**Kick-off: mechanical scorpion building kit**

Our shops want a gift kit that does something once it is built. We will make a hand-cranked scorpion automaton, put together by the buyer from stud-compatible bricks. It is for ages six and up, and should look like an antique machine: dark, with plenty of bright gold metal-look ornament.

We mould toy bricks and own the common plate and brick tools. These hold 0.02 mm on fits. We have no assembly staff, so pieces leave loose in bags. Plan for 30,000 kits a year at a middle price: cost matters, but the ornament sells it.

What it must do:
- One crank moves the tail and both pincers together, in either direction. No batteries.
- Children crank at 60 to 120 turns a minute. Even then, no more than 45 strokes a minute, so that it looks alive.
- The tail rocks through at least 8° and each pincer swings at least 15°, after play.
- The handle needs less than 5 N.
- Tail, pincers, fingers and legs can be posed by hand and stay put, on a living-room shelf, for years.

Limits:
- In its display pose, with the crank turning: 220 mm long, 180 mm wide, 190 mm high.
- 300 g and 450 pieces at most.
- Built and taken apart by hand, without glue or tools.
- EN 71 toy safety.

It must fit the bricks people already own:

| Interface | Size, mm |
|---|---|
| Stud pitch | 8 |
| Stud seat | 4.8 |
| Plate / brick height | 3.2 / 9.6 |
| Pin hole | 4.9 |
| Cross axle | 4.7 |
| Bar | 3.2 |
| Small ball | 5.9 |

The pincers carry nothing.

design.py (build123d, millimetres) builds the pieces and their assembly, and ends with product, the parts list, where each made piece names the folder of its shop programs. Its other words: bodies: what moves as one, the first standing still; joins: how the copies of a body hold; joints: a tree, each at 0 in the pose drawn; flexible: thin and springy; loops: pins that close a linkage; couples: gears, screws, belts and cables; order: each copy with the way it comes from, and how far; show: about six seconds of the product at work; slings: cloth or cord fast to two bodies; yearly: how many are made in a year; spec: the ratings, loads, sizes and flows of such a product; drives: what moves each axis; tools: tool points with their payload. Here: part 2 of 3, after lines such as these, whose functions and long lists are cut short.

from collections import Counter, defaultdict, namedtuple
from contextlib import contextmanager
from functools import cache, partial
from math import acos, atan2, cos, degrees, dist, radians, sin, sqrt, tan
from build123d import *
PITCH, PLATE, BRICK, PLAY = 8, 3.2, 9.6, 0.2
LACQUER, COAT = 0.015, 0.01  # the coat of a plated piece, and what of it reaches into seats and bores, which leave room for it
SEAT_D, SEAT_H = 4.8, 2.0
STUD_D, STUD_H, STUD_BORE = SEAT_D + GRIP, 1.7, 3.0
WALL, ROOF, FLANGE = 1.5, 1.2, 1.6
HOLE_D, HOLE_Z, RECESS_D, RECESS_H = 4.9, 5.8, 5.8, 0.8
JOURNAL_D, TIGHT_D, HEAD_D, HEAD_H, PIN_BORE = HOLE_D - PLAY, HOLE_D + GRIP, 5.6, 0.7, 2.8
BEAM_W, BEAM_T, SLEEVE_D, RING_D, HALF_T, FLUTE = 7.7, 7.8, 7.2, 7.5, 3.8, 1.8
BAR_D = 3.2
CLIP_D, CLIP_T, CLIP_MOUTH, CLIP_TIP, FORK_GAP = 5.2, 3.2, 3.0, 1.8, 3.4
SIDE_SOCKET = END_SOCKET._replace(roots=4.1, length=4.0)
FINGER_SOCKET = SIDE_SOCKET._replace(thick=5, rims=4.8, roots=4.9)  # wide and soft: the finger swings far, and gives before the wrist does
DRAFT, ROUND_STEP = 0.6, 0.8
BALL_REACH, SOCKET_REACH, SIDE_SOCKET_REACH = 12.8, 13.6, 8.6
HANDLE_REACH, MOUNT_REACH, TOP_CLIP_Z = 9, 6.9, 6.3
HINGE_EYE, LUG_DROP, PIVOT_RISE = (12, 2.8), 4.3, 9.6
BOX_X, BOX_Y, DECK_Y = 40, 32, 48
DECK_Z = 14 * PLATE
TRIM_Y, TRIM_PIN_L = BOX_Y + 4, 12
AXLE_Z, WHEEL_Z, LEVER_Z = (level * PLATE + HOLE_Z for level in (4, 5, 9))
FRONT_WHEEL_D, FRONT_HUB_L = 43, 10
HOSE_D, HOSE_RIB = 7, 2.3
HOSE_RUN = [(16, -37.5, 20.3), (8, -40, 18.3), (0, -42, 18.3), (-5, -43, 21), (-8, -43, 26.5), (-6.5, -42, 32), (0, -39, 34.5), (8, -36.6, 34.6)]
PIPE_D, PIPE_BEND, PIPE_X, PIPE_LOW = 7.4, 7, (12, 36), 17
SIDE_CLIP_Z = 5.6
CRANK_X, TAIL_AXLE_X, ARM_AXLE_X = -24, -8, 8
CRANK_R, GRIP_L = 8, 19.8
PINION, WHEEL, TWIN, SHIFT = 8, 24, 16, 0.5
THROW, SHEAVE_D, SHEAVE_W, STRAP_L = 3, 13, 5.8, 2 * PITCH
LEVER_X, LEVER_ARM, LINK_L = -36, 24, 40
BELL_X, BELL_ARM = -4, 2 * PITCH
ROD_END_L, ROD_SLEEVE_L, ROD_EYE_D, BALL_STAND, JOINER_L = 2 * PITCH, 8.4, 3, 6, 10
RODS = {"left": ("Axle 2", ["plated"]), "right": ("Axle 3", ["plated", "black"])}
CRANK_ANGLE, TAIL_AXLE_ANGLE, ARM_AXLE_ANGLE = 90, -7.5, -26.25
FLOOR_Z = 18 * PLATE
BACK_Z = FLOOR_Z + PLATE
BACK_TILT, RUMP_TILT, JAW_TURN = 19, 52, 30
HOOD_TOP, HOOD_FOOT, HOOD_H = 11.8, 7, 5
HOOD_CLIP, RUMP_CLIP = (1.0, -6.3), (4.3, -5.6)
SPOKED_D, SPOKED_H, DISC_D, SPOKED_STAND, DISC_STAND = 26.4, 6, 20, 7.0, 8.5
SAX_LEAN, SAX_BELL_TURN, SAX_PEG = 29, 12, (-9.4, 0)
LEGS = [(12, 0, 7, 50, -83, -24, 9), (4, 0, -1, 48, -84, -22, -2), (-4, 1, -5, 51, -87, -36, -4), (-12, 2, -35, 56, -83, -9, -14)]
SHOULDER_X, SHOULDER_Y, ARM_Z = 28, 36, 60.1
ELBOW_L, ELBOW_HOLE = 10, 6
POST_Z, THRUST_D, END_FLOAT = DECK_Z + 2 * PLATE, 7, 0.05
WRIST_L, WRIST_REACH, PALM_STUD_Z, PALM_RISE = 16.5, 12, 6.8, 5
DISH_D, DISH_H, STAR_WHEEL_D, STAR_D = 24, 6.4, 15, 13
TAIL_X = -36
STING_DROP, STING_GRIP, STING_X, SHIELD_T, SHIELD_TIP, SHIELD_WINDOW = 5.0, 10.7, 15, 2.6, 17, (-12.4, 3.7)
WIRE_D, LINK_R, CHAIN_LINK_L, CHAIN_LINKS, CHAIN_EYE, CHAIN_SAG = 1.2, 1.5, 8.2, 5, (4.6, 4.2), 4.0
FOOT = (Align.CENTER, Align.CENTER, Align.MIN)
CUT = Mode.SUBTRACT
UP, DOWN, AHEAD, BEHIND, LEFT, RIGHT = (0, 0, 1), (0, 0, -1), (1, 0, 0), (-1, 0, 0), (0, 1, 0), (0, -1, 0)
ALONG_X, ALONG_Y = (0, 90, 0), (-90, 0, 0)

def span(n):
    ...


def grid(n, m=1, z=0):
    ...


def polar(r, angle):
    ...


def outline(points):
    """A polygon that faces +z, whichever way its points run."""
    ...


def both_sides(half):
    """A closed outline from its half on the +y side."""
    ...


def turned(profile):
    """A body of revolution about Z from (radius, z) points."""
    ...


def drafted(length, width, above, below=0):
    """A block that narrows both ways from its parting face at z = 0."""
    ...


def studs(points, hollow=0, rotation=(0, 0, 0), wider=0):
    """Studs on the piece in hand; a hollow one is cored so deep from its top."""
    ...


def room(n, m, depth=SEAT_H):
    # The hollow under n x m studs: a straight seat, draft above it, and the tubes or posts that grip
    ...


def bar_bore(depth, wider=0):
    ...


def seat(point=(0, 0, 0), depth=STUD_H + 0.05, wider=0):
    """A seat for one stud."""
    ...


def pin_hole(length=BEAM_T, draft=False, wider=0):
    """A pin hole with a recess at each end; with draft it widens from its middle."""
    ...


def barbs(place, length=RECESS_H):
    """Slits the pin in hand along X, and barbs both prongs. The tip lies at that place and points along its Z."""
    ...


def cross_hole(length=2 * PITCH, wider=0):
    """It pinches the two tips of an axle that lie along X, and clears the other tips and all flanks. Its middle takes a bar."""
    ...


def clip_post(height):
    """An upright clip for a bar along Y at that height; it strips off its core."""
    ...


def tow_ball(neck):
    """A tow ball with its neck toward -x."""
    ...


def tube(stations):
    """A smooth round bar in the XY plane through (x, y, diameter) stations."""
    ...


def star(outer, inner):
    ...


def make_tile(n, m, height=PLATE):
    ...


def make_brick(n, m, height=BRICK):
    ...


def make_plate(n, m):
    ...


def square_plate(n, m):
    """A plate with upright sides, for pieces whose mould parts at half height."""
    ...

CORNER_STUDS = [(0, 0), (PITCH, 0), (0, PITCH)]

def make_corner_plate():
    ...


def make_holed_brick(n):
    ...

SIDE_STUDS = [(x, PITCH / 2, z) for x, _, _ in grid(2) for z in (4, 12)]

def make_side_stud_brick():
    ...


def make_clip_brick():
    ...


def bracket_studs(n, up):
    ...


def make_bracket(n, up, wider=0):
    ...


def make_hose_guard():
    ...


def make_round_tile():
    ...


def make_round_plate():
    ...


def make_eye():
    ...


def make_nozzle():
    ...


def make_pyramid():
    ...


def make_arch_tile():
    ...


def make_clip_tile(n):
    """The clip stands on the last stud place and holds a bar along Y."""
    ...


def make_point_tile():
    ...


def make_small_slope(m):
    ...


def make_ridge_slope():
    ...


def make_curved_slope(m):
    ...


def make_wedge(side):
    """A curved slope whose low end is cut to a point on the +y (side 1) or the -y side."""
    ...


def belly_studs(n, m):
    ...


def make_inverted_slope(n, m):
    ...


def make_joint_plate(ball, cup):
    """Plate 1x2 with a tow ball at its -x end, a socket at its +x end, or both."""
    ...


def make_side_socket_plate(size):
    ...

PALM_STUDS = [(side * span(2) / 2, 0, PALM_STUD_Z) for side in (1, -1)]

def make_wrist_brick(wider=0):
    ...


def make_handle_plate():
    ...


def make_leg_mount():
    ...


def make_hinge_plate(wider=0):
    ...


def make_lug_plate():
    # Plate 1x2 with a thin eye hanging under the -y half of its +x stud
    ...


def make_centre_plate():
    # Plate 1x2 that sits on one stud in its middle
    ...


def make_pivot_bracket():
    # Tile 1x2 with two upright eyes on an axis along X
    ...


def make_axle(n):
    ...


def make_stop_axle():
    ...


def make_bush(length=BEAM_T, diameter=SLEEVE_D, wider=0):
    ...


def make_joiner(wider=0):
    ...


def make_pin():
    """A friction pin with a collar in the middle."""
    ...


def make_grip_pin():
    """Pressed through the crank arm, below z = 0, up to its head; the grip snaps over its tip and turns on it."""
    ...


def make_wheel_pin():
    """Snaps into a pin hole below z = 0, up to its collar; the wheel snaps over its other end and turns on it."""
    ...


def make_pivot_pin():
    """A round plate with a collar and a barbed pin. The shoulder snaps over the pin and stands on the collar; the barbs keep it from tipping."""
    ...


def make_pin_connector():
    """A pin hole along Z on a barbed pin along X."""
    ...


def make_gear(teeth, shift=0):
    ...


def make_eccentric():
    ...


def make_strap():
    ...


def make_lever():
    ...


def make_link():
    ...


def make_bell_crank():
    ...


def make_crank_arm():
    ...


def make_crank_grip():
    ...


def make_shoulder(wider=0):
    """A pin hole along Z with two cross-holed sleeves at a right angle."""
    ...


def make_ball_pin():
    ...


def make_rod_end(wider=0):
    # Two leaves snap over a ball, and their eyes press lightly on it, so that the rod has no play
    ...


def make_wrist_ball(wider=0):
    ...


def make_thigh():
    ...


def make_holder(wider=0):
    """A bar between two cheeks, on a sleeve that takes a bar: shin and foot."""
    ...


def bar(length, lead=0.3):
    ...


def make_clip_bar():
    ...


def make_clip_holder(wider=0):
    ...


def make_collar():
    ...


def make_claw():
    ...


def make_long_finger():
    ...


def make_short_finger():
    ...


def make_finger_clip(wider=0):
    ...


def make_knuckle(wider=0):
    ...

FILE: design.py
def make_dish():
    r = DISH_D / 2
    with BuildPart() as part:
        with BuildSketch(Plane.XZ):
            with BuildLine():
                Polyline((r - 1.2, 1.5), (r - 1.15, 0), (r, 0), (r, 2))
                TangentArc((0, DISH_H), (r, 2), tangent=AHEAD)
                Line((0, DISH_H), (0, DISH_H - 1.3))
                TangentArc((0, DISH_H - 1.3), (r - 1.2, 1.5), tangent=AHEAD)
            make_face()
        revolve(axis=Axis.Z)
        add(turned([(0, PLAY), (3.45, PLAY), (3.52, 5.4), (SEAT_D / 2 - 0.1, 5.4), (SEAT_D / 2 - 0.05, SEAT_H), (0, SEAT_H)]))
        seat(depth=SEAT_H, wider=COAT)
        with Locations((0, 0, DISH_H - 0.4)):
            Cylinder(STUD_D / 2, 0.4, align=FOOT)
        studs([(0, 0, DISH_H)], hollow=STUD_H)
    return part.part


def make_star_wheel():
    r, low = STAR_WHEEL_D / 2, STUD_H
    with BuildPart() as part:
        add(turned([(r - 1.2, low), (r, low), (r, 3.6), (r - 0.3, 3.9), (r - 1.2, 3.9)]))
        with BuildSketch(Plane.XY.offset(low)):
            add(star(r + 2.4, 2.7))
            Circle(r + 0.3, mode=Mode.INTERSECT)
        extrude(amount=2.8)
        Cylinder(3.4, 2.9, align=FOOT)
        with Locations((0, 0, 4.5)):
            Cone(2, 1.6, 0.3, align=FOOT)
        seat(wider=COAT)
    return part.part


# ---------------------------------------------------------------- head, back and trim

def make_head():
    """A plate 2x2 between two curved brows, each with a dimple and a cheek that hangs in front of the eye."""
    half, low = span(2) / 2, STUD_H
    brow = [(-half, 15.2, 6.2, 4.8), (-2, 15.5, 6.2, 4.8), (3, 15.4, 5.9, 4.2), (7.4, 13.8, 5.3, 3.0), (11.2, 10.2, 4.4, 3.2)]  # x, outer y, inner and outer height
    with BuildPart() as part:
        for x, outer, high, edge in brow:
            with BuildSketch(Plane.YZ.offset(x)):
                with BuildLine():
                    Polyline((outer - 0.05, edge), (outer, low), (half + 0.1, low), (half + 0.2, high))
                    TangentArc((half + 0.2, high), (outer - 0.05, edge), tangent=(1, -0.05))
                make_face()
        loft()
        extrude(Pos(0, 0, low) * outline([(7.4, half + 0.2), (11.1, half + 0.2), (11.1, 10.1), (9.3, 12.1), (7.4, 13.6)]), -4.3, taper=DRAFT)
        with Locations((6.4, 12.4, 8.6)):
            Sphere(4.6, mode=CUT)
        with Locations((-1.6, 11.7, low)):  # cored from below
            add(drafted(9.6, 4.2, 2.4), mode=CUT)
        mirror(about=Plane.XZ)
        with Locations((0, 0, low)):
            Box(span(2), span(2) + 2, 1.2, align=FOOT)
        add(square_plate(2, 2))
        add(room(2, 2), mode=CUT)
    return part.part


def make_hood(clip_at):
    """A flaring cover three studs wide, on a clip that hangs from its roof."""
    top, foot = HOOD_TOP / 2, HOOD_FOOT / 2
    with BuildPart() as part:
        extrude(Plane.XZ * outline([(-foot, 0), (foot, 0), (top, HOOD_H - 0.6), (top, HOOD_H), (-top, HOOD_H), (-top, HOOD_H - 0.6)]), 2 * PITCH, both=True)
        with Locations((0, 0, HOOD_H)):
            add(drafted(2 * PITCH, span(3), 0, HOOD_H), mode=Mode.INTERSECT)
        add(drafted(HOOD_FOOT - 2.2, span(3) - 2 * WALL, HOOD_H - WALL), mode=CUT)
        with Locations(Location((clip_at[0], 0, HOOD_H - 0.3), (180, 0, 0))):
            add(clip_post(HOOD_H - 0.3 - clip_at[1]))
        with Locations((top + 2.01, 0, HOOD_H)):  # a post that stands out past the top edge is cut back to it
            add(drafted(4, CLIP_T + 1, 0, HOOD_H + 2.2), mode=CUT)
    return part.part


def make_spoked_wheel():
    r, top = SPOKED_D / 2, SPOKED_H
    with BuildPart() as part:
        add(turned([(r - 2.4, top - 1.4), (r, top - 1.4), (r, top), (r - 2.4, top)]))
        with BuildSketch(Plane.XZ):
            add(outline([(2.8, 0.6), (r - 1.6, top - 1.4), (r - 1.6, top - 0.1), (2.8, 2.0)]))
        spoke = extrude(amount=1.05, both=True, mode=Mode.PRIVATE)
        with PolarLocations(0, 8):
            add(spoke)
        add(turned([(0, 0), (3.65, 0), (3.7, 4.4), (2.7, 4.4), (2.7, 3.4), (0, 3.4)]))
        add(bar_bore(top, COAT), mode=CUT)
        with Locations((0, 0, top)):
            with PolarLocations(r - 1.2, 8):
                Cone(0.75, 0.45, 0.4, align=FOOT)
    return part.part


def make_disc_wheel():
    r = DISC_D / 2
    with BuildPart() as part:
        add(turned([(0, 0), (r - 2.2, 0), (r, 1.8), (r, 2.8), (r - 2.1, 2.8), (r - 3, 1.1), (4.7, 1.1), (4.7, 3.8), (3.7, 3.8), (3.7, 3.2), (0, 3.2)]))
        add(cross_hole(wider=COAT), mode=CUT)
    return part.part


SAX_BELL = Location((2.6, 3.5, 0), (0, 0, SAX_BELL_TURN)) * Rot(*ALONG_Y)


def make_saxophone():
    with BuildPart() as part:
        add(tube([(-19.5, 11.2, 1.5), (-17.5, 12.9, 2.2), (-14.8, 13.2, 2.7), (-12, 11, 3.1), (-8, 6.7, 3.5), (-4, 2.2, 3.9), (-1.2, -0.2, 4.2), (1.6, 0.2, 4.3), (2.7, 2.6, 4.3), (2.4, 4.6, 4.2)]))
        with Locations(SAX_BELL):
            with Locations((0, 0, 2.4)):  # key cups on the bell, and the band at its foot
                Cylinder(1.1, 5.4, rotation=ALONG_Y)
            add(turned([(0, 0), (2.55, 0), (2.55, 0.8), (2.28, 0.8), (2.4, 4.2), (2.65, 4.3), (2.65, 4.9), (2.45, 5), (2.8, 7), (3.6, 8.4), (3.6, 9.2), (0, 9.2)]))
            add(turned([(0, 9.2), (2.6, 9.2), (1.8, 7), (1.3, 4), (1.1, 1.5), (0, 1.5)]), mode=CUT)
        with Locations((-12, 11), (-9.9, 8.8), (-7.8, 6.5), (-5.7, 4.1), (-3.4, 1.6)):  # key pads and their rod
            Cylinder(1.1, 4.6)
        with Locations(Location((-9.6, 5.4, 0), (0, 0, -48))):
            Box(11, 1.4, 1.2)
        with Locations(Location((*SAX_PEG, 0), (0, -90, 0))):  # headed peg for the clip
            r, end = BAR_D / 2 - LACQUER, CLIP_T / 2 + 0.15
            add(turned([(0, -7.4), (r, -7.4), (r, end), (2.1, end), (2.1, end + 1.1), (0, end + 1.1)]))
    return part.part


def make_scroll():
    """An S-scroll on a bar along Y; it hangs toward -x."""
    with BuildPart() as part:
        add(tube([(0, -3, 3.4), (-1.2, -6, 3.6), (-4, -8.6, 3.5), (-8, -10.2, 3.1), (-13, -9.8, 2.9), (-18, -7.5, 2.8), (-22.6, -4.2, 2.8), (-27, -2.3, 2.8),
                  (-30.4, -3.8, 2.7), (-31.2, -7.1, 2.5), (-28.8, -9.5, 2.3), (-25.8, -8.9, 2.0), (-24.8, -6.8, 1.7), (-26.2, -5.6, 1.4)]))
        add(tube([(-13.2, -9.4, 1.8), (-15.4, -7.2, 2.0), (-15.5, -4.2, 2.2), (-13.4, -2.1, 2.4), (-10.5, -2.5, 2.4), (-9.5, -5, 2.2), (-10.8, -6.7, 1.8)]))
        with Locations((-12.8, -4.4)):
            Cylinder(1.7, 2.8)
        add(tube([(-3.2, -8.2, 2.2), (-4.4, -10.8, 1.7), (-5.4, -13.2, 1.1)]))
        add(tube([(-1.2, -5.6, 1.9), (-3.2, -4.6, 1.5), (-5.2, -4.4, 1.1)]))
        with Locations((0, 0, 1.05), (0, 0, -1.05)):  # a raised vein on each face
            add(tube([(-16.5, -8.3, 1.0), (-19.5, -6.5, 1.1), (-22.6, -4.2, 1.2), (-27, -2.3, 1.2), (-30.4, -3.8, 1.1), (-31.2, -6.8, 0.9)]))
        with Locations(Location((0, -4, 0), ALONG_Y)):
            add(bar(8))
    return part.part


def make_star():
    with BuildPart() as part:
        Cylinder(3.35, 1.8, align=FOOT)
        with BuildSketch(Plane.XY.offset(1.8)):
            add(star(STAR_D / 2 + 0.6, 3.5))
            Circle(STAR_D / 2, mode=Mode.INTERSECT)
        extrude(amount=1)
        loft([Pos(0, 0, 2.8) * star(5.4, 2.7), Pos(0, 0, 3.2) * star(4.8, 2.4)], ruled=True)
        seat()
        Cylinder(0.9, PITCH, align=FOOT, mode=CUT)
    return part.part


def make_shield():
    """The stinger's gold frame: a bevelled, ribbed plate with four studs, two bosses and a grip underneath."""
    side, shoulder, tip = 10.4, 5.2, SHIELD_TIP
    with BuildPart() as part:
        for z, less in ((-SHIELD_T, 0), (-1.5, 0), (0, 1.7)):
            with BuildSketch(Plane.XY.offset(z)):
                add(outline(both_sides([(-12, side - less), (shoulder - 0.4 * less, side - less), (tip - 1.4 * less, 0.5)])))
        loft(ruled=True)
        slant = degrees(atan2(side - 0.5, tip - shoulder))
        with BuildSketch(Plane.YZ):
            add(outline([(-2.2, -SHIELD_T), (0.3, -SHIELD_T), (0.3, -1.3), (-1.3, 0), (-2.2, 0)]))
        rib = extrude(amount=0.9, both=True, mode=Mode.PRIVATE)
        ribs = [Pos(x, side) for x in (-7, -4, -1, 2)] + [Location((shoulder, side, 0), (0, 0, -slant)) * Pos(x, 0) for x in (4.5, 7.5, 10.5)]
        with Locations(*ribs):
            add(rib)
        with BuildSketch(Plane.YZ.offset(-15.3)):
            with Locations((8.6, -SHIELD_T)):
                RegularPolygon(2.9, 6)
        extrude(amount=4.3)
        studs([(-15.3, 8.6, -SHIELD_T)], rotation=(0, -90, 0))
        mirror(about=Plane.XZ)
        studs([(x - 4, y, 0) for x, y, _ in grid(2, 2)])
        drop = STING_DROP - STING_GRIP
        with Locations((5.2, 0, -SHIELD_T)):
            add(turned([(0, 0.2), (2.25, 0.2), (2.18, drop + 0.8), (0, drop + 0.8)]))
        with Locations((sum(SHIELD_WINDOW) / 2, 0)):  # window over the grip, for the mould
            add(drafted(SHIELD_WINDOW[1] - SHIELD_WINDOW[0], 3.05, 0, -drop), mode=CUT)
        with Locations(Location((5, 0, drop), (0, -90, 0))):
            add(bar(13.5))
    return part.part


def make_ball_post():
    """A tow ball on a bar; two collars keep the stinger's clip in its place."""
    r, collar, half = BAR_D / 2, 2.2, CLIP_T / 2 + 0.1
    with BuildPart() as part:
        add(tow_ball(5))
        with Locations(Location((-STING_GRIP, 0, 0), ALONG_X)):
            add(turned([(0, -half - 1.2), (collar - 0.2, -half - 1.2), (collar, -half - 1), (collar, -half), (r, -half), (r, half), (collar, half), (collar, half + 1), (r, half + 1.4), (r, STING_GRIP - 4.4), (0, STING_GRIP - 4.4)]))
    return part.part


def make_chain_end():
    x, z = CHAIN_EYE
    with BuildPart() as part:
        add(turned([(0, 0), (3.38, 0), (3.41, PLATE), (3.6, PLATE), (3.6, z), (2.9, z), (2.9, z + 1.3), (0, z + 1.3)]))
        with Locations((x, 0, z)):
            Torus(LINK_R + 0.3, WIRE_D / 2)
        with Locations((0, 0, PLATE)):
            Cylinder(1.9, PLATE, align=FOOT, mode=CUT)
        seat()
    return part.part


def make_chain(reach):
    """Oval links on an arch from the origin to (reach, 0, 0)."""
    with BuildLine() as arch:
        ThreePointArc((0, 0, 0), (reach / 2, 0, CHAIN_SAG), (reach, 0, 0))
    with BuildPart() as link:
        with BuildSketch(mode=Mode.PRIVATE) as oval:
            SlotOverall(CHAIN_LINK_L, 2 * LINK_R)
        path = oval.wire()
        with BuildSketch(Plane(path @ 0, z_dir=path % 0)):
            Circle(WIRE_D / 2)
        sweep(path=path)
    ends = [arch.edge() @ (k / CHAIN_LINKS) for k in range(CHAIN_LINKS + 1)]
    return Compound([Plane((a + b) / 2, x_dir=b - a, z_dir=LEFT).location * Rot(90 * (k % 2), 0, 0) * link.part.solid() for k, (a, b) in enumerate(zip(ends, ends[1:]))])


WHEEL_HOLLOW = [(4.3, 0), (4.4, 3.5), (10, 2.4), (FRONT_WHEEL_D / 2 - 3.3, 0.5)]  # behind the web


def make_front_wheel():
    r, hub = FRONT_WHEEL_D / 2, BEAM_W / 2
    with BuildSketch() as curl:  # an oval that winds round a bud
        Ellipse(3.1, 4.2)
        with Locations((0.1, -0.9)):
            Circle(1.5, mode=CUT)
        add(outline([(-0.4, -0.4), (-1.6, 1.2), (-3.4, 2.4), (-3.4, 0.4), (-2, -0.2), (-0.9, -1.5)]), mode=CUT)
    with BuildPart() as part:
        add(turned([(r - 2.9, 0), (r, 0), (r - 0.04, 3.4), (r - 2.9, 3.4), (r - 3, 1.7), (10.7, 3.4), (10.3, 4.6), (9.4, 4.6), (9, 4), (4.7, 4.8), (4.6, 6), (hub + 0.05, 6.2), (hub, FRONT_HUB_L),
                    (0, FRONT_HUB_L), (0, 0), *WHEEL_HOLLOW]))
        with BuildSketch():
            with PolarLocations(0, 3):
                with Locations((15.4, 0)):
                    Circle(1.5)
                for side in (1, -1):
                    with Locations(Location((*polar(14.4, side * 41), 0), (90 - side * 90, 0, 41))):
                        add(curl.sketch)
                    add(outline([polar(17.6, side * 9), polar(17.6, side * 26), polar(15.2, side * 19), polar(12.2, side * 15), polar(15.2, side * 10)]))
                with Locations(polar(6.9, 60)):
                    Circle(1.1)
                SlotArc(Edge.make_three_point_arc(polar(5.9, -30), polar(7.7, -2), polar(7.4, 30)), 1.7)
        extrude(amount=PITCH, both=True, mode=CUT)
        with Locations((0, 0, FRONT_HUB_L / 2)):
            add(pin_hole(FRONT_HUB_L, True, COAT), mode=CUT)
    return part.part


PIPE_PINS = [(-PIPE_X[0], LEVER_Z), (-PIPE_X[1], WHEEL_Z)]


def make_pipe():
    """A J-shaped pipe in the XY plane, open toward the wall at -z, on two barbed pins; -x is forward."""
    r, (rear, front) = PIPE_D / 2, (-x for x in PIPE_X)
    with BuildLine() as run:
        FilletPolyline((rear, LEVER_Z + 3.7), (rear, PIPE_LOW), (front, PIPE_LOW), (front, WHEEL_Z + 4.2), radius=PIPE_BEND)
    with BuildLine() as channel:
        FilletPolyline((rear, LEVER_Z - 4), (rear, PIPE_LOW), (front + PIPE_BEND - 2, PIPE_LOW), radius=PIPE_BEND)
    with BuildPart() as part:
        for line, half, foot, mode in ((run, r, -4, Mode.ADD), (channel, r - WALL, -4.2, CUT)):
            with BuildPart(mode=mode):
                with BuildSketch(Plane(line.wire() @ 0, x_dir=AHEAD, z_dir=RIGHT)):
                    with BuildLine():
                        ThreePointArc((half, 0), (0, half), (-half, 0))
                        Polyline((-half, 0), (-half - 0.07, foot), (half + 0.07, foot), (half, 0))
                    make_face()
                sweep(path=line.wire())
                for end, way in ((line.wire() @ 0, line.wire() % 0 * -1), (line.wire() @ 1, line.wire() % 1)):  # the ends lean too
                    with Locations(Plane(end, x_dir=way, z_dir=UP).location * Pos(-0.2, 0, 0) * Rot(0, -1.5, 0)):
                        Box(2, BRICK, 2 * BRICK, align=(Align.MIN, Align.CENTER, Align.CENTER), mode=CUT)
        end = RECESS_H - TRIM_PIN_L
        for x, y in PIPE_PINS:
            with Locations((x, y)):
                add(turned([(0, -3), (TIGHT_D / 2, -3), (TIGHT_D / 2, end), (0, end)]))
                add(turned([(0, 1.5), (PIN_BORE / 2 - 0.15, 1.5), (PIN_BORE / 2, end), (0, end)]), mode=CUT)
            barbs(Location((x, y, -TRIM_PIN_L), (180, 0, 90)))
    return part.part


def make_ribbed_bar():
    """A bar along X with a ribbed drum and a cranked end; the clip grips it at the origin."""
    ribs = [point for k in range(13) for point in ((3.4, 7 + 1.7 * k), (2.9, 7.35 + 1.7 * k), (3.4, 7.7 + 1.7 * k))]
    with BuildPart() as part:
        with Locations(Rot(*ALONG_X)):
            add(turned([(0, -4), (BAR_D / 2, -4), (BAR_D / 2, 3.4), (3.4, 3.4), *ribs, (3.4, 32), (BAR_D / 2, 32), (BAR_D / 2, 42.7), (BAR_D / 2 - 0.3, 43), (0, 43)]))
        with BuildLine() as bend:
            ThreePointArc((-4, 0), (-7, -3), (-4, -6))
        with BuildSketch(Plane.YZ.offset(-4)):
            Circle(BAR_D / 2)
        sweep(path=bend.wire())
        with Locations((-3.4, -6)):
            Sphere(2.1)
        with Locations((17.7, 0, -3.6)):  # cored from the wall's side
            add(drafted(25, 2.6, 5), mode=CUT)
    return part.part


HOSE_ENDS = [(x - BEAM_T / 2, -TRIM_Y, z) for x, z in ((36, WHEEL_Z), (28, LEVER_Z))]


def make_hose():
    low, high = (Vector(end) for end in HOSE_ENDS)
    straight = Vector(PITCH, 0, 0)
    with BuildLine() as run:
        Line(low, low - straight)
        Spline(low - straight, *HOSE_RUN, high - straight, tangents=(BEHIND, AHEAD))
        Line(high - straight, high)
    path = run.wire()
    stations = 3 * round(path.length / HOSE_RIB)
    with BuildPart() as part:
        for k in range(stations + 1):
            with BuildSketch(Plane(path @ (k / stations), x_dir=(path % (k / stations)).cross(Vector(LEFT)), z_dir=path % (k / stations))):
                Circle(HOSE_D / 2 - 0.55 * (k % 3 == 0))
        loft(ruled=True, clean=False)
        with BuildSketch(Plane(low, z_dir=BEHIND)):
            Circle(HOLE_D / 2)
        sweep(path=path, mode=CUT, clean=False)
    return part.part


# ---------------------------------------------------------------- the parts list: every mould, with its studs and stud seats

Shape = namedtuple("Shape", "make studs seats material", defaults=((), (), "ABS"))
POM, PC, ORIGIN = "acetal (POM)", "PC", [(0, 0, 0)]
PLATES = [(1, 1), (2, 1), (3, 1), (4, 1), (6, 1), (8, 1), (10, 1), (12, 1), (2, 2), (3, 2), (4, 2), (8, 2), (10, 2), (4, 4), (6, 4), (8, 4), (8, 6)]
BRICKS = [(1, 1), (2, 1), (3, 1), (4, 1), (6, 1), (8, 1), (10, 1), (2, 2)]
PAIR = (grid(2, 1, PLATE), grid(2))
SINGLE = ([(0, 0, PLATE)], ORIGIN)
curve_seats = lambda m: [(x, y, PLATE if x < 0 else 0) for x, y, _ in grid(2, m)]
SHAPES = {
    **{f"Plate {m}x{n}": Shape(partial(make_plate, n, m), grid(n, m, PLATE), grid(n, m)) for n, m in PLATES},
    **{f"Brick {m}x{n}": Shape(partial(make_brick, n, m), grid(n, m, BRICK), grid(n, m)) for n, m in BRICKS},
    **{f"Holed brick 1x{n}": Shape(partial(make_holed_brick, n), grid(n, 1, BRICK), grid(n)) for n in (1, 2, 8)},
    **{f"Tile {m}x2": Shape(partial(make_tile, 2, m), (), grid(2, m)) for m in (1, 2)},
    **{f"Clip tile 1x{n}": Shape(partial(make_clip_tile, n), (), grid(n)) for n in (1, 2)},
    **{f"Curved slope {m}x2": Shape(partial(make_curved_slope, m), (), curve_seats(m)) for m in (1, 2)},
    **{f"Inverted slope {m}x{n}": Shape(partial(make_inverted_slope, n, m), belly_studs(n, m)) for n, m in ((2, 1), (2, 2), (4, 1))},
    **{f"Bracket {'up' if up else 'down'} 1x{n}": Shape(partial(make_bracket, n, up), grid(n, 1, PLATE) + bracket_studs(n, up), grid(n)) for n, up in ((1, True), (2, True), (2, False))},
    **{f"Axle {n}": Shape(partial(make_axle, n), material=POM) for n in (2, 3, 4, 8)},
    "Axle 9": Shape(partial(make_axle, 9), material="PA6-GF30"),  # it overhangs the wall, and takes the hand's force
    "Corner plate": Shape(make_corner_plate, [(x, y, PLATE) for x, y in CORNER_STUDS], [(x, y, 0) for x, y in CORNER_STUDS]),
    "Side stud brick": Shape(make_side_stud_brick, grid(2, 1, 5 * PLATE) + SIDE_STUDS, grid(2)),
    "Clip brick": Shape(make_clip_brick, grid(1, 1, BRICK), ORIGIN),
    "Hose guard": Shape(make_hose_guard, *SINGLE),
    "Round plate": Shape(make_round_plate, *SINGLE),
    "Round tile": Shape(make_round_tile, (), ORIGIN),
    "Eye": Shape(make_eye, (), ORIGIN),
    "Nozzle": Shape(make_nozzle, (), ORIGIN),
    "Pyramid": Shape(make_pyramid, (), ORIGIN),
    "Arch tile": Shape(make_arch_tile, (), ORIGIN),
    "Point tile": Shape(make_point_tile, (), [(x - 4, y, 0) for x, y, _ in grid(2, 2)]),
    "Small slope": Shape(partial(make_small_slope, 2), (), grid(1, 2)),
    "Nose slope": Shape(partial(make_small_slope, 1), (), ORIGIN),
    "Ridge slope": Shape(make_ridge_slope, (), grid(2, 2)),
    "Wedge left": Shape(partial(make_wedge, 1), (), curve_seats(1)[:1]),
    "Wedge right": Shape(partial(make_wedge, -1), (), curve_seats(1)[:1]),
    "Ball plate": Shape(partial(make_joint_plate, True, False), *PAIR, PC),
    "Socket plate": Shape(partial(make_joint_plate, False, True), *PAIR, PC),
    "Ball and socket plate": Shape(partial(make_joint_plate, True, True), *PAIR, PC),
    "Side socket plate": Shape(partial(make_side_socket_plate, SIDE_SOCKET), *PAIR, PC),
    "Finger socket plate": Shape(partial(make_side_socket_plate, FINGER_SOCKET), *PAIR, PC),
    "Wrist brick": Shape(make_wrist_brick, grid(2, 1, BRICK) + PALM_STUDS, grid(2)),
    "Bar plate": Shape(make_handle_plate, *PAIR),
    "Leg mount": Shape(make_leg_mount, *SINGLE),
    "Hinge plate": Shape(make_hinge_plate, grid(2, 2, PLATE), grid(2, 2)),
    "Lug plate": Shape(make_lug_plate, grid(2, 1, PLATE)),
    "Centre plate": Shape(make_centre_plate, grid(2, 1, PLATE), ORIGIN),
    "Pivot bracket": Shape(make_pivot_bracket, (), grid(2)),
    "Stop axle": Shape(make_stop_axle, material=POM),
    "Bush": Shape(make_bush),
    "Half bush": Shape(partial(make_bush, HALF_T, RING_D)),
    "Half bush plated": Shape(partial(make_bush, HALF_T, RING_D, COAT)),
    "Joiner": Shape(make_joiner),
    "Friction pin": Shape(make_pin, material=POM),
    "Grip pin": Shape(make_grip_pin, material=POM),
    "Wheel pin": Shape(make_wheel_pin, material=POM),
    "Pivot pin": Shape(make_pivot_pin, (), ORIGIN, POM),
    "Pin connector": Shape(make_pin_connector, material=POM),
    f"Gear {PINION}": Shape(partial(make_gear, PINION, SHIFT), material="PA6"),
    f"Gear {TWIN}": Shape(partial(make_gear, TWIN), material=POM),
    f"Gear {WHEEL}": Shape(partial(make_gear, WHEEL, -SHIFT), material=POM),
    "Eccentric": Shape(make_eccentric, material=POM),
    "Strap": Shape(make_strap),
    "Tail lever": Shape(make_lever),
    "Tail link": Shape(make_link),
    "Bell crank": Shape(make_bell_crank),
    "Crank arm": Shape(make_crank_arm, material=POM),
    "Crank grip": Shape(make_crank_grip),
    "Shoulder": Shape(make_shoulder),
    "Ball pin": Shape(make_ball_pin, material=PC),
    "Rod end": Shape(make_rod_end),
    "Wrist ball": Shape(make_wrist_ball),
    "Thigh": Shape(make_thigh),
    "Bar holder": Shape(make_holder),
    "Clip bar": Shape(make_clip_bar),
    "Clip holder": Shape(make_clip_holder),
    "Collar": Shape(make_collar),
    "Claw": Shape(make_claw, material="PP"),
    "Long finger": Shape(make_long_finger),
    "Short finger": Shape(make_short_finger),
    "Finger clip": Shape(make_finger_clip),
    "Knuckle": Shape(make_knuckle),
    "Dish": Shape(make_dish, (), ORIGIN),
    "Star wheel": Shape(make_star_wheel, (), ORIGIN),
    "Head": Shape(make_head, grid(2, 2, PLATE), grid(2, 2)),
    "Hood": Shape(partial(make_hood, HOOD_CLIP)),
    "Rump": Shape(partial(make_hood, RUMP_CLIP)),
    "Spoked wheel": Shape(make_spoked_wheel),
    "Disc wheel": Shape(make_disc_wheel),
    "Saxophone": Shape(make_saxophone),
    "Scroll": Shape(make_scroll),
    "Star": Shape(make_star, (), ORIGIN),
    "Shield": Shape(make_shield, [(x - 4, y, 0) for x, y, _ in grid(2, 2)]),
    "Ball post": Shape(make_ball_post, material=PC),
    "Chain end": Shape(make_chain_end, (), ORIGIN),
    "Filigree wheel": Shape(make_front_wheel),
    "Pipe": Shape(make_pipe),
    "Ribbed bar": Shape(make_ribbed_bar),
    "Hose": Shape(make_hose, material="HDPE"),
}
COLOURS = {"black": "#1e1e21 plastic", "brown": "#53301c plastic", "grey": "#9b9da2 plastic", "dark": "#38383c plastic", "gold": "#e8b412 plastic",
           "blue": "#0f8fd8 plastic", "red": "#d0141c plastic", "silver": "#8c8e92 plastic",
           "plated": "gold"}  # vacuum metallised with aluminium, between a base coat and a gold lacquer
BOUGHT = {"Hose": "corrugated PE hose 7 x 4.9, cut to length", "Chain": "gilt plastic chain, 1.2 wire, 5 oval links"}
SPRINGY = ("Hose", "Socket plate", "Ball and socket plate", "Side socket plate", "Finger socket plate", "Wrist brick")  # of the sockets only the jaws spring, not the plate or brick behind them


# ---------------------------------------------------------------- the building instructions

Copy = namedtuple("Copy", "shape colour place body")
KIT, JOINS, JOINTS, LOOPS, STEPS, COUNT = {}, [], [], [], [[]], Counter()
WORLD = Location()
bench = {"body": "box", "frame": WORLD}


def point(place, local=(0, 0, 0)):
    return tuple(round(v, 4) for v in (place * Pos(*local)).position)


def heading(place, way):
    return tuple(round(v, 6) for v in (place * Pos(*way)).position - place.position)


def at(x, y, z, turn=0):
    return Location((x, y, z), (0, 0, turn))


def across(x, y, z, angle=0):
    """For what turns about Y: its X axis rises by the angle, its Z axis points to the right."""
    return Pos(x, y, z) * Rot(0, -angle, 0) * Rot(90, 0, 0)


def build(body, frame=WORLD):
    """The body that the next pieces belong to, and the frame in which their places are given."""
    bench.update(body=body, frame=frame)


def put(shape, colour, place, way=UP, grips=(), how="press", travel=24):
    """Adds a piece as the next step, coming from its own direction `way`. Studs find their seats by themselves."""
    COUNT[shape, colour] += 1
    name, place = f"{shape} {colour}-{COUNT[shape, colour]}", bench["frame"] * place
    KIT[name] = Copy(shape, colour, place, bench["body"])
    JOINS.extend([name, other, how] for other in grips)
    STEPS[-1].append({"put": [name], "from": heading(place, way), "travel": travel})
    return name


@contextmanager
def unit(name, way, travel=30):
    """What is put inside is built aside, and then fitted as one from that direction."""
    STEPS.append([])
    yield
    steps = STEPS.pop()
    STEPS[-1] += [{"group": name, "steps": steps}, {"put": ["@" + name], "from": way, "travel": travel}]


def lay(kind, colour, xs, ys, level):
    """A plate or brick that covers xs by ys, so many plates above the floor."""
    long, wide = (xs[1] - xs[0]) // PITCH, abs(ys[1] - ys[0]) // PITCH
    return put(f"{kind} {min(long, wide)}x{max(long, wide)}", colour, at(sum(xs) / 2, sum(ys) / 2, level * PLATE, 90 * (wide > long)))


def joint(name, on, place, axis=UP, kind="hinge", **more):
    """The joint on which the body of that name moves."""
    JOINTS.append({"name": name, "type": kind, "on": on, "moves": name, "at": point(place), "axis": heading(place, axis), **more})


def posed(name, on, place, pair, kind="hinge", axis=UP, **more):
    """A clip on its bar or a ball in its socket: snapped in, and kept by friction."""
    joint(name, on, place, axis, kind, range=RANGES[name], holds_by=list(pair), **more)
    JOINS.append([*pair, "snap"])


def meet(a, to_a, b, to_b, side):
    """The point in their plane at those distances from a and b."""
    d = dist(a, b)
    swing = degrees(acos((d * d + to_a ** 2 - to_b ** 2) / (2 * d * to_a)))
    return step(a, to_a, slope(a, b) + side * swing)


def slope(a, b):
    return degrees(atan2(b[1] - a[1], b[0] - a[0]))


def step(a, length, angle):
    return a[0] + polar(length, angle)[0], a[1] + polar(length, angle)[1]


def mid(point_xz, y=0):
    return point_xz[0], y, point_xz[1]


# Ranges from the pose as drawn, to where pieces meet; those of hips and ankles with the knee stretched
KNEE_OUT = 90
RANGES = {
    "tail 1": {"tilt": [-11, 11], "lean": [-3, 104], "turn": [-13, 13]},
    "tail 2": {"tilt": [-15, 15], "lean": [-4, 108], "turn": [-11, 11]},
    "tail 3": {"tilt": [-9, 9], "lean": [-49, 146], "turn": [-180, 180]},
    "stinger": {"tilt": [-25, 25], "lean": [-56, 135], "turn": [-5, 5]},
    "left wrist": {"tilt": [-30, 20], "lean": [-94, 34], "turn": [-180, 180]},
    "left short finger": {"tilt": [-32, 25], "lean": [-60, 37], "turn": [-22, 28]},
    "right wrist": {"tilt": [-32, 24], "lean": [-12, 152], "turn": [-20, 29]},
    "right short finger": {"tilt": [-30, 27], "lean": [-37, 51], "turn": [-26, 24]},
    "left leg 1 hip": [-47, 31], "left leg 1 knee": [-1, 212], "left leg 1 ankle": [-171, 33],
    "left leg 2 hip": [-50, 29], "left leg 2 knee": [0, 205], "left leg 2 ankle": [-164, 40],
    "left leg 3 hip": [-55, 15], "left leg 3 knee": [-3, 219], "left leg 3 ankle": [-153, 51],
    "left leg 4 hip": [-51, 11], "left leg 4 knee": [-1, 223], "left leg 4 ankle": [-202, 54],
    "right leg 1 hip": [-51, 31], "right leg 1 knee": [-1, 212], "right leg 1 ankle": [-161, 43],
    "right leg 2 hip": [-50, 29], "right leg 2 knee": [-4, 205], "right leg 2 ankle": [-164, 40],
    "right leg 3 hip": [-55, 15], "right leg 3 knee": [-1, 219], "right leg 3 ankle": [-153, 51],
    "right leg 4 hip": [-74, 11], "right leg 4 knee": [-1, 223], "right leg 4 ankle": [-202, 54],
    "left long finger": [-68, 47], "right long finger": [-76, 41],
}

# The linkage in the pose as drawn, as (x, z) points
tail_sheave = step((TAIL_AXLE_X, AXLE_Z), THROW, TAIL_AXLE_ANGLE)
lever_pivot = (LEVER_X, LEVER_Z)

lever_front = meet(lever_pivot, LEVER_ARM, tail_sheave, STRAP_L, 1)
lever_angle = slope(lever_pivot, lever_front)
link_foot = step(lever_pivot, -LEVER_ARM, lever_angle)
tail_pivot = (TAIL_X, BACK_Z + PLATE + PIVOT_RISE)
ROOT_PIVOT = (-3 * PITCH - HINGE_EYE[0], HINGE_EYE[1] - PLATE)  # along and across the tail root, from the top of its front face
ROOT_LUG = (-3.5 * PITCH, -6 * PLATE - PLATE - LUG_DROP)
link_head = meet(tail_pivot, dist(ROOT_PIVOT, ROOT_LUG), link_foot, LINK_L, -1)
root_angle = slope(tail_pivot, link_head) + slope(ROOT_PIVOT, ROOT_LUG)
arm_sheave = step((ARM_AXLE_X, AXLE_Z), THROW, ARM_AXLE_ANGLE)
bell_pivot = (BELL_X, LEVER_Z)
bell_front = meet(bell_pivot, BELL_ARM, arm_sheave, STRAP_L, 1)
bell_angle = slope(bell_pivot, bell_front)
bell_top = step(bell_pivot, BELL_ARM, bell_angle + 90)
SIDES = {"left": 1, "right": -1}
WALL_Y = {s: (s * (BOX_Y - PITCH), s * BOX_Y) for s in (1, -1)}
FRONT, REAR = (BOX_X - PITCH, BOX_X), (-BOX_X, PITCH - BOX_X)


def gear_train():
    # Three axles between the two holed side bricks
    put("Holed brick 1x8", "brown", at(-8, -28, 4 * PLATE))
    axles = {"crank": (CRANK_X, CRANK_ANGLE, "Axle 9", "black", -8), "tail axle": (TAIL_AXLE_X, TAIL_AXLE_ANGLE, "Axle 8", "red", 0), "arm axle": (ARM_AXLE_X, ARM_AXLE_ANGLE, "Axle 8", "black", -0.3)}
    # Bushes along the axles keep the gears in mesh; the eccentrics lie apart, so the gears may be meshed at any tooth
    stacks = {"crank": [(-22, "Half bush"), (-16, f"Gear {PINION}"), *[(y, "Bush") for y in (-8, 0, 8, 16)], (22, "Half bush")],
              "tail axle": [(-22, "Half bush"), (-16, f"Gear {WHEEL}"), (-8, "Eccentric"), (0, "Bush"), (8, "Bush"), (14, "Half bush"), (20, f"Gear {TWIN}")],
              "arm axle": [(-22, "Half bush"), (-8, "Bush"), (0, "Bush"), (8, "Eccentric"), (14, "Half bush"), (20, f"Gear {TWIN}")]}
    keyed = sorted((y, body, shape) for body, stack in stacks.items() for y, shape in stack)
    straps = {"tail axle": ("tail strap", tail_sheave, lever_front), "arm axle": ("arm strap", arm_sheave, bell_front)}
    named = {}
    for body, (x, angle, shape, colour, y) in axles.items():
        build(body)
        named[body] = put(shape, colour, across(x, y, AXLE_Z, angle), DOWN, travel=90)
        joint(body, "box", across(x, 0, AXLE_Z), DOWN, **({"holds_by": "hand"} if body == "crank" else {}))
    for y, body, shape in keyed:
        x, angle = axles[body][:2]
        build(body)
        named[body, shape] = put(shape, "grey", across(x, y, AXLE_Z, angle), DOWN, [named[body]], travel=70)
        if shape == "Eccentric":
            strap, sheave, eye = straps[body]
            build(strap)
            named[strap] = put("Strap", "black", across(*mid(sheave, y), slope(sheave, eye)), DOWN, travel=70)
            joint(strap, body, across(*mid(sheave, y)), DOWN)
    build("box")
    put("Holed brick 1x8", "brown", at(-8, 28, 4 * PLATE), LEFT)
    return named


def rocker(body, shape, pivot, angle, axle, bush, bearing_y):
    # A lever keyed to an axle that turns in two holed bricks
    with unit(body + " unit", UP, 40):
        build(body)
        shaft_name = put(axle, "black", across(*mid(pivot), angle))
        name = put(shape, "brown", across(*mid(pivot), angle), UP, [shaft_name], travel=50)
        for s in (1, -1):
            build(body)
            put(bush, "grey", across(*mid(pivot, s * (bearing_y - (8 if bush == "Bush" else 6))), angle), (0, 0, -s), [shaft_name])
            build("box")
            put("Holed brick 1x1", "brown", at(pivot[0], s * bearing_y, 9 * PLATE), (0, s, 0))
    joint(body, "box", across(*mid(pivot)), DOWN)
    return name


def box():
    for xs in (REAR, FRONT):  # the foot: two cross bars, wider than the box, that give fingertips room under the crank
        lay("Plate", "brown", xs, (-DECK_Y, DECK_Y), -4)
        lay("Brick", "brown", xs, (-BOX_Y, BOX_Y), -3)
    lay("Plate", "dark", (-40, 8), (-32, 32), 0)
    lay("Plate", "dark", (8, 40), (-32, 32), 0)
    lay("Brick", "brown", (-40, 40), WALL_Y[-1], 1)
    lay("Brick", "brown", (-24, 40), WALL_Y[1], 1)
    side_clip = put("Clip brick", "brown", at(-28, 28, PLATE))
    lay("Brick", "brown", REAR, WALL_Y[1], 1)
    for xs in (FRONT, REAR):
        lay("Brick", "brown", xs, (-24, 24), 1)
    with unit("gear train", UP, 40):
        drive = gear_train()
    lay("Plate", "brown", FRONT, (-24, 24), 4)
    front_hole = put("Holed brick 1x2", "brown", at(36, 0, 5 * PLATE, 90))
    low_holes = {}
    for s, ys in WALL_Y.items():
        for xs in ((24, 32), FRONT):
            lay("Plate", "brown", xs, ys, 4)
        lay("Brick", "brown", (24, 32), ys, 5)
        low_holes[s] = put("Holed brick 1x1", "brown", at(36, s * 28, 5 * PLATE))
        lay("Brick", "brown", FRONT, (s * 8, s * 24), 5)
        put("Holed brick 1x2", "brown", at(-36, s * 16, 4 * PLATE, 90))
        lay("Plate", "brown", (-40, 24), ys, 7)
        lay("Plate", "brown", (-40, 40), ys, 8)
        for level in (7, 8):
            lay("Plate", "brown", REAR, (s * 8, s * 24), level)
    lay("Plate", "brown", FRONT, (-24, 24), 8)

    rocker("tail lever", "Tail lever", lever_pivot, lever_angle, "Axle 4", "Half bush", 12)
    build("tail strap")
    pin = put("Stop axle", "grey", across(*mid(lever_front, -4), slope(tail_sheave, lever_front)) * Rot(180, 0, 0), UP, [drive["tail strap"]])
    STEPS[-1][-1] = {"put": [pin], "path": [(0, 17, 0), (0, 0, 20)]}  # lowered inside the wall, then pushed across
    LOOPS.append({"between": ["tail strap", "tail lever"], "at": mid(lever_front, -4), "axis": LEFT})
    drive["bell crank"] = rocker("bell crank", "Bell crank", bell_pivot, bell_angle, "Axle 8", "Bush", 28)
    build("arm strap")
    put("Stop axle", "grey", across(*mid(bell_front, 4), slope(arm_sheave, bell_front)), UP, [drive["arm strap"]], travel=44)
    LOOPS.append({"between": ["arm strap", "bell crank"], "at": mid(bell_front, 4), "axis": LEFT})

    build("box")
    lay("Brick", "brown", FRONT, (-32, 32), 9)
    for s, ys in WALL_Y.items():
        lay("Brick", "brown", (-40, -8), ys, 9)
        lay("Brick", "brown", REAR, (s * 16, s * 24), 9)
    lay("Brick", "brown", (0, 24), WALL_Y[-1], 9)
    hose_hole = put("Holed brick 1x1", "brown", at(28, -28, 9 * PLATE))
    lay("Brick", "brown", (0, 8), WALL_Y[1], 9)
    pipe_hole = put("Holed brick 1x1", "brown", at(PIPE_X[0], 28, 9 * PLATE))
    lay("Brick", "brown", (16, 32), WALL_Y[1], 9)

    with unit("hose unit", RIGHT):
        hose = put("Hose", "silver", WORLD)  # sold straight, and bent into this loop by hand
        for (x, y, z), colour, wall in zip(HOSE_ENDS, ("blue", "black"), (low_holes[-1], hose_hole)):
            pin = put("Friction pin", "black", Location((x + HEAD_H / 2, y, z), ALONG_X), UP, [hose])
            put("Pin connector", colour, Plane((x + BEAM_T / 2, y, z), x_dir=LEFT, z_dir=AHEAD).location, UP, [pin, wall], "snap")
    put("Pipe", "blue", Plane((0, TRIM_Y, 0), x_dir=BEHIND, z_dir=LEFT).location, UP, [pipe_hole, low_holes[1]], "snap")
    put("Ribbed bar", "silver", Plane((-28, TRIM_Y, PLATE + SIDE_CLIP_Z), x_dir=AHEAD, z_dir=LEFT).location, UP, [side_clip], "snap")

    build("crank", across(CRANK_X, -BOX_Y, AXLE_Z, CRANK_ANGLE))
    put("Bush", "gold", Pos(0, 0, 4.1), UP, [drive["crank"]])
    hold = bench["frame"] * Pos(CRANK_R, 0, 10 + HALF_T / 2)
    with unit("handle", RIGHT):
        arm = put("Crank arm", "brown", Pos(0, 0, 10), UP, [drive["crank"]])
        build("crank", hold)
        pin = put("Grip pin", "grey", WORLD, DOWN, [arm], travel=34)
    build("crank grip", hold)
    put("Crank grip", "brown", Pos(0, 0, GRIP_L / 2 + 0.1), UP, [pin], "snap")
    joint("crank grip", "crank", hold)

    hub = Pos(BOX_X, 0, WHEEL_Z) * Rot(*ALONG_X)
    build("box", hub)
    pin = put("Wheel pin", "blue", Pos(0, 0, -0.1), UP, [front_hole], "snap")
    build("front wheel", hub)
    put("Filigree wheel", "plated", at(0, 0, 0.1, 30), UP, [pin], "snap")
    joint("front wheel", "box", hub)
    return drive


def deck():
    build("box")
    lay("Plate", "brown", FRONT, (-DECK_Y, DECK_Y), 12)
    lay("Plate", "brown", (-40, -8), (-BOX_Y, -16), 12)  # over the crank the deck ends at the wall
    for s in (1, -1):
        for xs in ((-40, -24), (-24, -8), (-8, 24)) if s > 0 else ((-8, 24),):
            lay("Plate", "brown", xs, (s * 16, s * DECK_Y), 12)
        lay("Plate", "brown", (24, 32), (s * 16, s * 32), 12)
        lay("Plate", "brown", REAR, (s * 8, s * 16), 12)
    for xs in ((-40, -24), (-24, -16), (8, 24), (24, 40)):
        lay("Plate", "brown", xs, (-32, 32), 13)
    for s in (1, -1):
        lay("Plate", "brown", (-16, 8), (s * 24, s * 32), 13)
    for xs, ys in (((-40, 40), (32, DECK_Y)), ((-8, 40), (-40, -32)), ((-8, 40), (-DECK_Y, -40))):
        lay("Plate", "brown", xs, ys, 13)
    put("Hose guard", "black", at(28, -44, 12 * PLATE), DOWN, travel=6)


def yoke(bell_crank):
    # The cross axle on the bell crank, with a tow ball at each end
    top = across(*mid(bell_top), bell_angle)
    build("bell crank", top)
    axle, balls = put("Axle 2", "black", WORLD, UP, [bell_crank], travel=50), {}
    for side, s in SIDES.items():
        build("bell crank", top * Rot(0, s * 90, 0))
        joiner = put("Joiner", "black", Location((4 + JOINER_L / 2, 0, 0), ALONG_X), UP, [axle], travel=45)
        balls[side] = put("Ball pin", "black", Pos(4 + JOINER_L + BALL_STAND, 0, 0), AHEAD, [joiner], travel=40)
    return balls


def rocks():
    """The grey plates on the deck, and the two posts of the shoulders."""
    build("box")
    for xs, ys in (((-8, 0), (-40, -32)), ((8, 24), (-40, -32)), ((-16, -8), (32, 40)), ((0, 16), (24, 40)), ((16, 24), (32, 48))):
        lay("Plate", "grey", xs, ys, 14)
    put("Corner plate", "grey", at(-20, 44, DECK_Z, 180))
    posts = {}
    for s in (1, -1):
        put("Corner plate", "grey", at(36, s * SHOULDER_Y, DECK_Z, 135 + s * 45))
        put("Plate 1x1", "grey", at(SHOULDER_X, s * SHOULDER_Y, DECK_Z + PLATE))
        posts[s] = put("Pivot pin", "grey", at(SHOULDER_X, s * SHOULDER_Y, POST_Z, 90))
    return posts


def shoulders(balls, posts):
    """A push rod each side, and the shoulders that these swing."""
    wrists = {}
    for side, s in SIDES.items():
        rear, (axle, spacers) = KIT[balls[side]].place.position, RODS[side]
        length, pivot = 2 * ROD_END_L + len(spacers) * HALF_T, (SHOULDER_X, s * SHOULDER_Y)
        tip = meet(pivot, ELBOW_L + BALL_STAND, (rear.X, rear.Y), sqrt(length ** 2 - (ARM_Z - rear.Z) ** 2), s)
        arm = at(*pivot, ARM_Z, slope(pivot, tip) + s * 90) * Rot(90 + s * 90, 0, 0)  # X to the wrist, Y to the rod
        front = Vector(*tip, ARM_Z)
        way = (front - rear).normalized()
        rod = Plane(rear, x_dir=way, z_dir=way.cross(Vector(UP)).normalized() * -s).location
        build(f"{side} rod", rod)
        with unit(f"{side} rod unit", heading(rod, AHEAD), 50):
            core = put(axle, "black", Location((length / 2, 0, 0), ALONG_X))
            for k, colour in enumerate(spacers):
                put("Half bush", colour, Location((ROD_END_L + (k + 0.5) * HALF_T, 0, 0), ALONG_X), UP, [core])
            rear_end = put("Rod end", "black", Rot(0, 0, 180), AHEAD, [core])
            front_end = put("Rod end", "black", Pos(length, 0, 0), AHEAD, [core])
        joint(f"{side} rod", "bell crank", rod, AHEAD, "ball")
        JOINS.append([balls[side], rear_end, "snap"])

        build(f"{side} shoulder", arm)
        with unit(f"{side} shoulder unit", UP):
            elbow = put("Shoulder", "black", WORLD)
            front_ball = put("Ball pin", "black", at(0, ELBOW_L + BALL_STAND, 0, 90), AHEAD, [elbow])
            stub = put("Axle 2", "red", Location((WRIST_L + BEAM_T / 2 - PITCH, 0, 0), ALONG_X), UP, [elbow])
        wrists[side] = stub, arm * Location((WRIST_L, 0, 0), ALONG_X)
        STEPS[-1][-1]["turn"] = {"at": point(arm), "axis": UP, "angle": s * 30}  # pressed over its pin, then swung until its ball snaps into the rod
        JOINS.extend([[elbow, posts[s], "snap"], [front_ball, front_end, "snap"]])
        joint(f"{side} shoulder", "box", at(*pivot, ARM_Z))
        LOOPS.append({"type": "ball", "between": [f"{side} rod", f"{side} shoulder"], "at": tuple(front)})
    return wrists


def hood(shape, bar_place, bar_plate, tilt, clip_at):
    put(shape, "black", bar_place * Rot(0, tilt, 0) * Pos(-clip_at[0], 0, -clip_at[1]), UP, [bar_plate], "snap")
    if tilt > BACK_TILT:  # clipped on nearly upright, then swung forward
        STEPS[-1][-1] |= {"from": UP, "turn": {"at": point(bar_place), "axis": LEFT, "angle": 10 - tilt}}


def bar_plate(x, level, toward):
    """A bar plate across the back, and the place of its bar."""
    return Pos(x + toward * HANDLE_REACH, 0, (level + 0.5) * PLATE), put("Bar plate", "black", at(x, 0, level * PLATE, -toward * 90))


def trunk():
    build("box")
    for s in (1, -1):  # the jaws
        for level in (14, 15):
            put("Round plate", "black", at(36, s * 12, level * PLATE))
        put("Wedge right" if s > 0 else "Wedge left", "black", at(36, s * 12, 15 * PLATE, -s * JAW_TURN) * Pos(PITCH / 2, 0, 0))
    for xs, wider in (((16, 32), (16, 40)), ((-32, -16), (-40, -16))):  # two pedestals
        lay("Brick", "black", xs, (-8, 8), 14)
        lay("Plate", "black", wider, (-8, 8), 17)
    with unit("body floor", UP):
        lay("Plate", "black", (-24, 24), (-16, 16), 18)
        for s in (1, -1):
            socket_place = at(20, s * 12, 17 * PLATE, -90)
            put("Bracket up 1x1", "black", socket_place, DOWN)
            eye = socket_place * Location(bracket_studs(1, True)[0], ALONG_Y)
            for k, (shape, colour) in enumerate((("Plate 1x1", "black"), ("Round plate", "gold"), ("Eye", "red"))):
                put(shape, colour, eye * Pos(0, 0, k * PLATE))
    lay("Plate", "black", (24, 32), (-8, 8), 18)
    muzzle = put("Bracket up 1x2", "black", at(36, 0, FLOOR_Z, -90))
    for index, turn in ((2, 180), (3, 0)):
        put("Nose slope", "black", on_stud(muzzle, index) * Rot(0, 0, turn))
    lay("Plate", "black", (-40, -24), (-8, 8), 18)
    for s in (1, -1):  # the haunches
        flank = at(TAIL_X, s * 4, BACK_Z, 90 - s * 90)
        put("Bracket up 1x1", "black", flank)
        face = Plane(point(flank, bracket_studs(1, True)[0]), x_dir=DOWN, z_dir=(0, s, 0)).location
        put("Centre plate", "black", face * Rot(0, 0, 90))
        for shape, y in (("Wedge left", -4), ("Wedge right", 4)):
            put(shape, "black", face * Pos(PITCH / 2, y, 0))
    lay("Plate", "black", (-32, -24), (-8, 8), 19)
    put("Pivot bracket", "black", at(TAIL_X, 0, BACK_Z + PLATE, 90))
    lay("Tile", "black", (-32, -24), (-8, 8), 20)
    lay("Brick", "black", (-24, -16), (-8, 8), 19)
    lay("Plate", "black", (-16, 16), (-8, 8), 19)
    for xs in ((-8, 0), (8, 16)):
        lay("Plate", "black", xs, (-8, 8), 20)

    put("Head", "black", at(32, 0, BACK_Z))
    hood_bar = bar_plate(28, 20, -1)
    mounts = {}
    for side, s in SIDES.items():
        put("Pyramid", "gold", at(36, s * 4, BACK_Z + PLATE))
        put("Pyramid", "gold", at(28, s * 4, BACK_Z + 2 * PLATE))
        put("Nozzle", "plated", at(20, s * 12, BACK_Z))
        for k, (x, plates, turn, *_) in enumerate(LEGS):
            for level in range(plates):
                put("Round plate", "black", at(x, s * 12, BACK_Z + level * PLATE))
            mounts[side, k] = put("Leg mount", "black", at(x, s * 12, BACK_Z + plates * PLATE, s * (90 - turn)))
        put("Arch tile", "black", at(LEGS[0][0], s * 12, BACK_Z + PLATE))
        for x, plates, *_ in LEGS[1::2]:
            put("Round tile", "black", at(x, s * 12, BACK_Z + (plates + 1) * PLATE))
    wheel_bars = [bar_plate(x, 21, -1) for x in (-4, 12)]
    hood("Rump", *bar_plate(-20, 22, -1), RUMP_TILT, RUMP_CLIP)
    stands = {s: put("Clip tile 1x1", "black", at(LEGS[2][0], s * 12, BACK_Z + 2 * PLATE, 90)) for s in (1, -1)}
    for s, holder in stands.items():
        lean = Pos(point(KIT[holder].place, (0, 0, TOP_CLIP_Z))) * Rot(90 - s * SAX_LEAN, 0, 0)
        put("Saxophone", "plated", lean * Pos(-SAX_PEG[0], -SAX_PEG[1], 0), (0, *polar(1, s * SAX_LEAN)), [holder], "snap")
    stems = [(place * Rot(0, BACK_TILT, 0), plate) for place, plate in wheel_bars]
    holders = [put("Clip bar", "black", stem * Plane((0, 0, 0), x_dir=DOWN, z_dir=RIGHT).location, BEHIND, [plate], "snap") for stem, plate in stems]
    for (stem, _), holder, shape, stand in zip(stems, holders, ("Spoked wheel", "Disc wheel"), (SPOKED_STAND, DISC_STAND)):
        put(shape, "plated", stem * at(0, 0, stand, 8), UP, [holder])
    hood("Hood", *hood_bar, BACK_TILT, HOOD_CLIP)
    return mounts


def on_stud(name, index):
    """The frame of a side stud of that copy's piece."""
    return KIT[name].place * Location(SHAPES[KIT[name].shape].studs[index], ALONG_Y)


def next_segment(ball, angle, ball_z, flipped=False):
    """The frame of a segment whose ball plate's ball lies at that point."""
    return Pos(ball) * Rot(0, -angle, 0) * Rot(180 * flipped, 0, 0) * Pos(BALL_REACH, 0, -ball_z)


def tail_root():
    root = Pos(mid(tail_pivot)) * Rot(0, -root_angle, 0) * Rot(180, 0, 0) * Pos(-ROOT_PIVOT[0], 0, -ROOT_PIVOT[1])  # X up the tail, Z forward
    build("tail", root)
    back = -6 * PLATE
    put("Plate 1x4", "black", at(-16, 4, back - PLATE))
    for layer in range(5):
        for x in (-4, -28):
            if (layer, x) == (3, -4):
                cup = put("Side socket plate", "black", at(x, 0, back + layer * PLATE, -90))
            else:
                put("Plate 1x2", "black", at(x, 0, back + layer * PLATE, 90))
    put("Side stud brick", "black", at(-16, 4, back))
    put("Plate 1x2", "black", at(-8, -4, back - PLATE), DOWN)
    put("Lug plate", "black", at(-24, -4, back - PLATE, 180), DOWN)
    put("Side stud brick", "black", at(-16, -4, back, 180))
    put("Plate 2x2", "black", at(-8, 0, -PLATE))
    eye = put("Hinge plate", "black", at(-24, 0, -PLATE, 180))
    put("Small slope", "black", at(-4, 0, 0))
    put("Small slope", "black", at(-12, 0, 0, 180))
    put("Ridge slope", "black", at(-24, 0, 0))
    for s in (1, -1):
        flank = Plane((0, s * PITCH, back + PITCH), x_dir=AHEAD, z_dir=(0, s, 0)).location
        put("Tile 2x2", "black", flank * Pos(-24, 0, 0))
        put("Tile 1x2", "black", flank * Pos(-8, s * 4, 0))
        holder = put("Clip tile 1x2", "black", flank * Pos(-8, -s * 4, 0))
        put("Scroll", "gold", Plane((-4, s * (PITCH + TOP_CLIP_Z), back + 12), x_dir=AHEAD, z_dir=RIGHT).location, (0, 0, -s), [holder], "snap")
    return cup, eye, point(KIT[cup].place, (0, SIDE_SOCKET_REACH, PLATE / 2))


def socket_centre(name):
    return point(KIT[name].place, (SOCKET_REACH, 0, PLATE / 2))
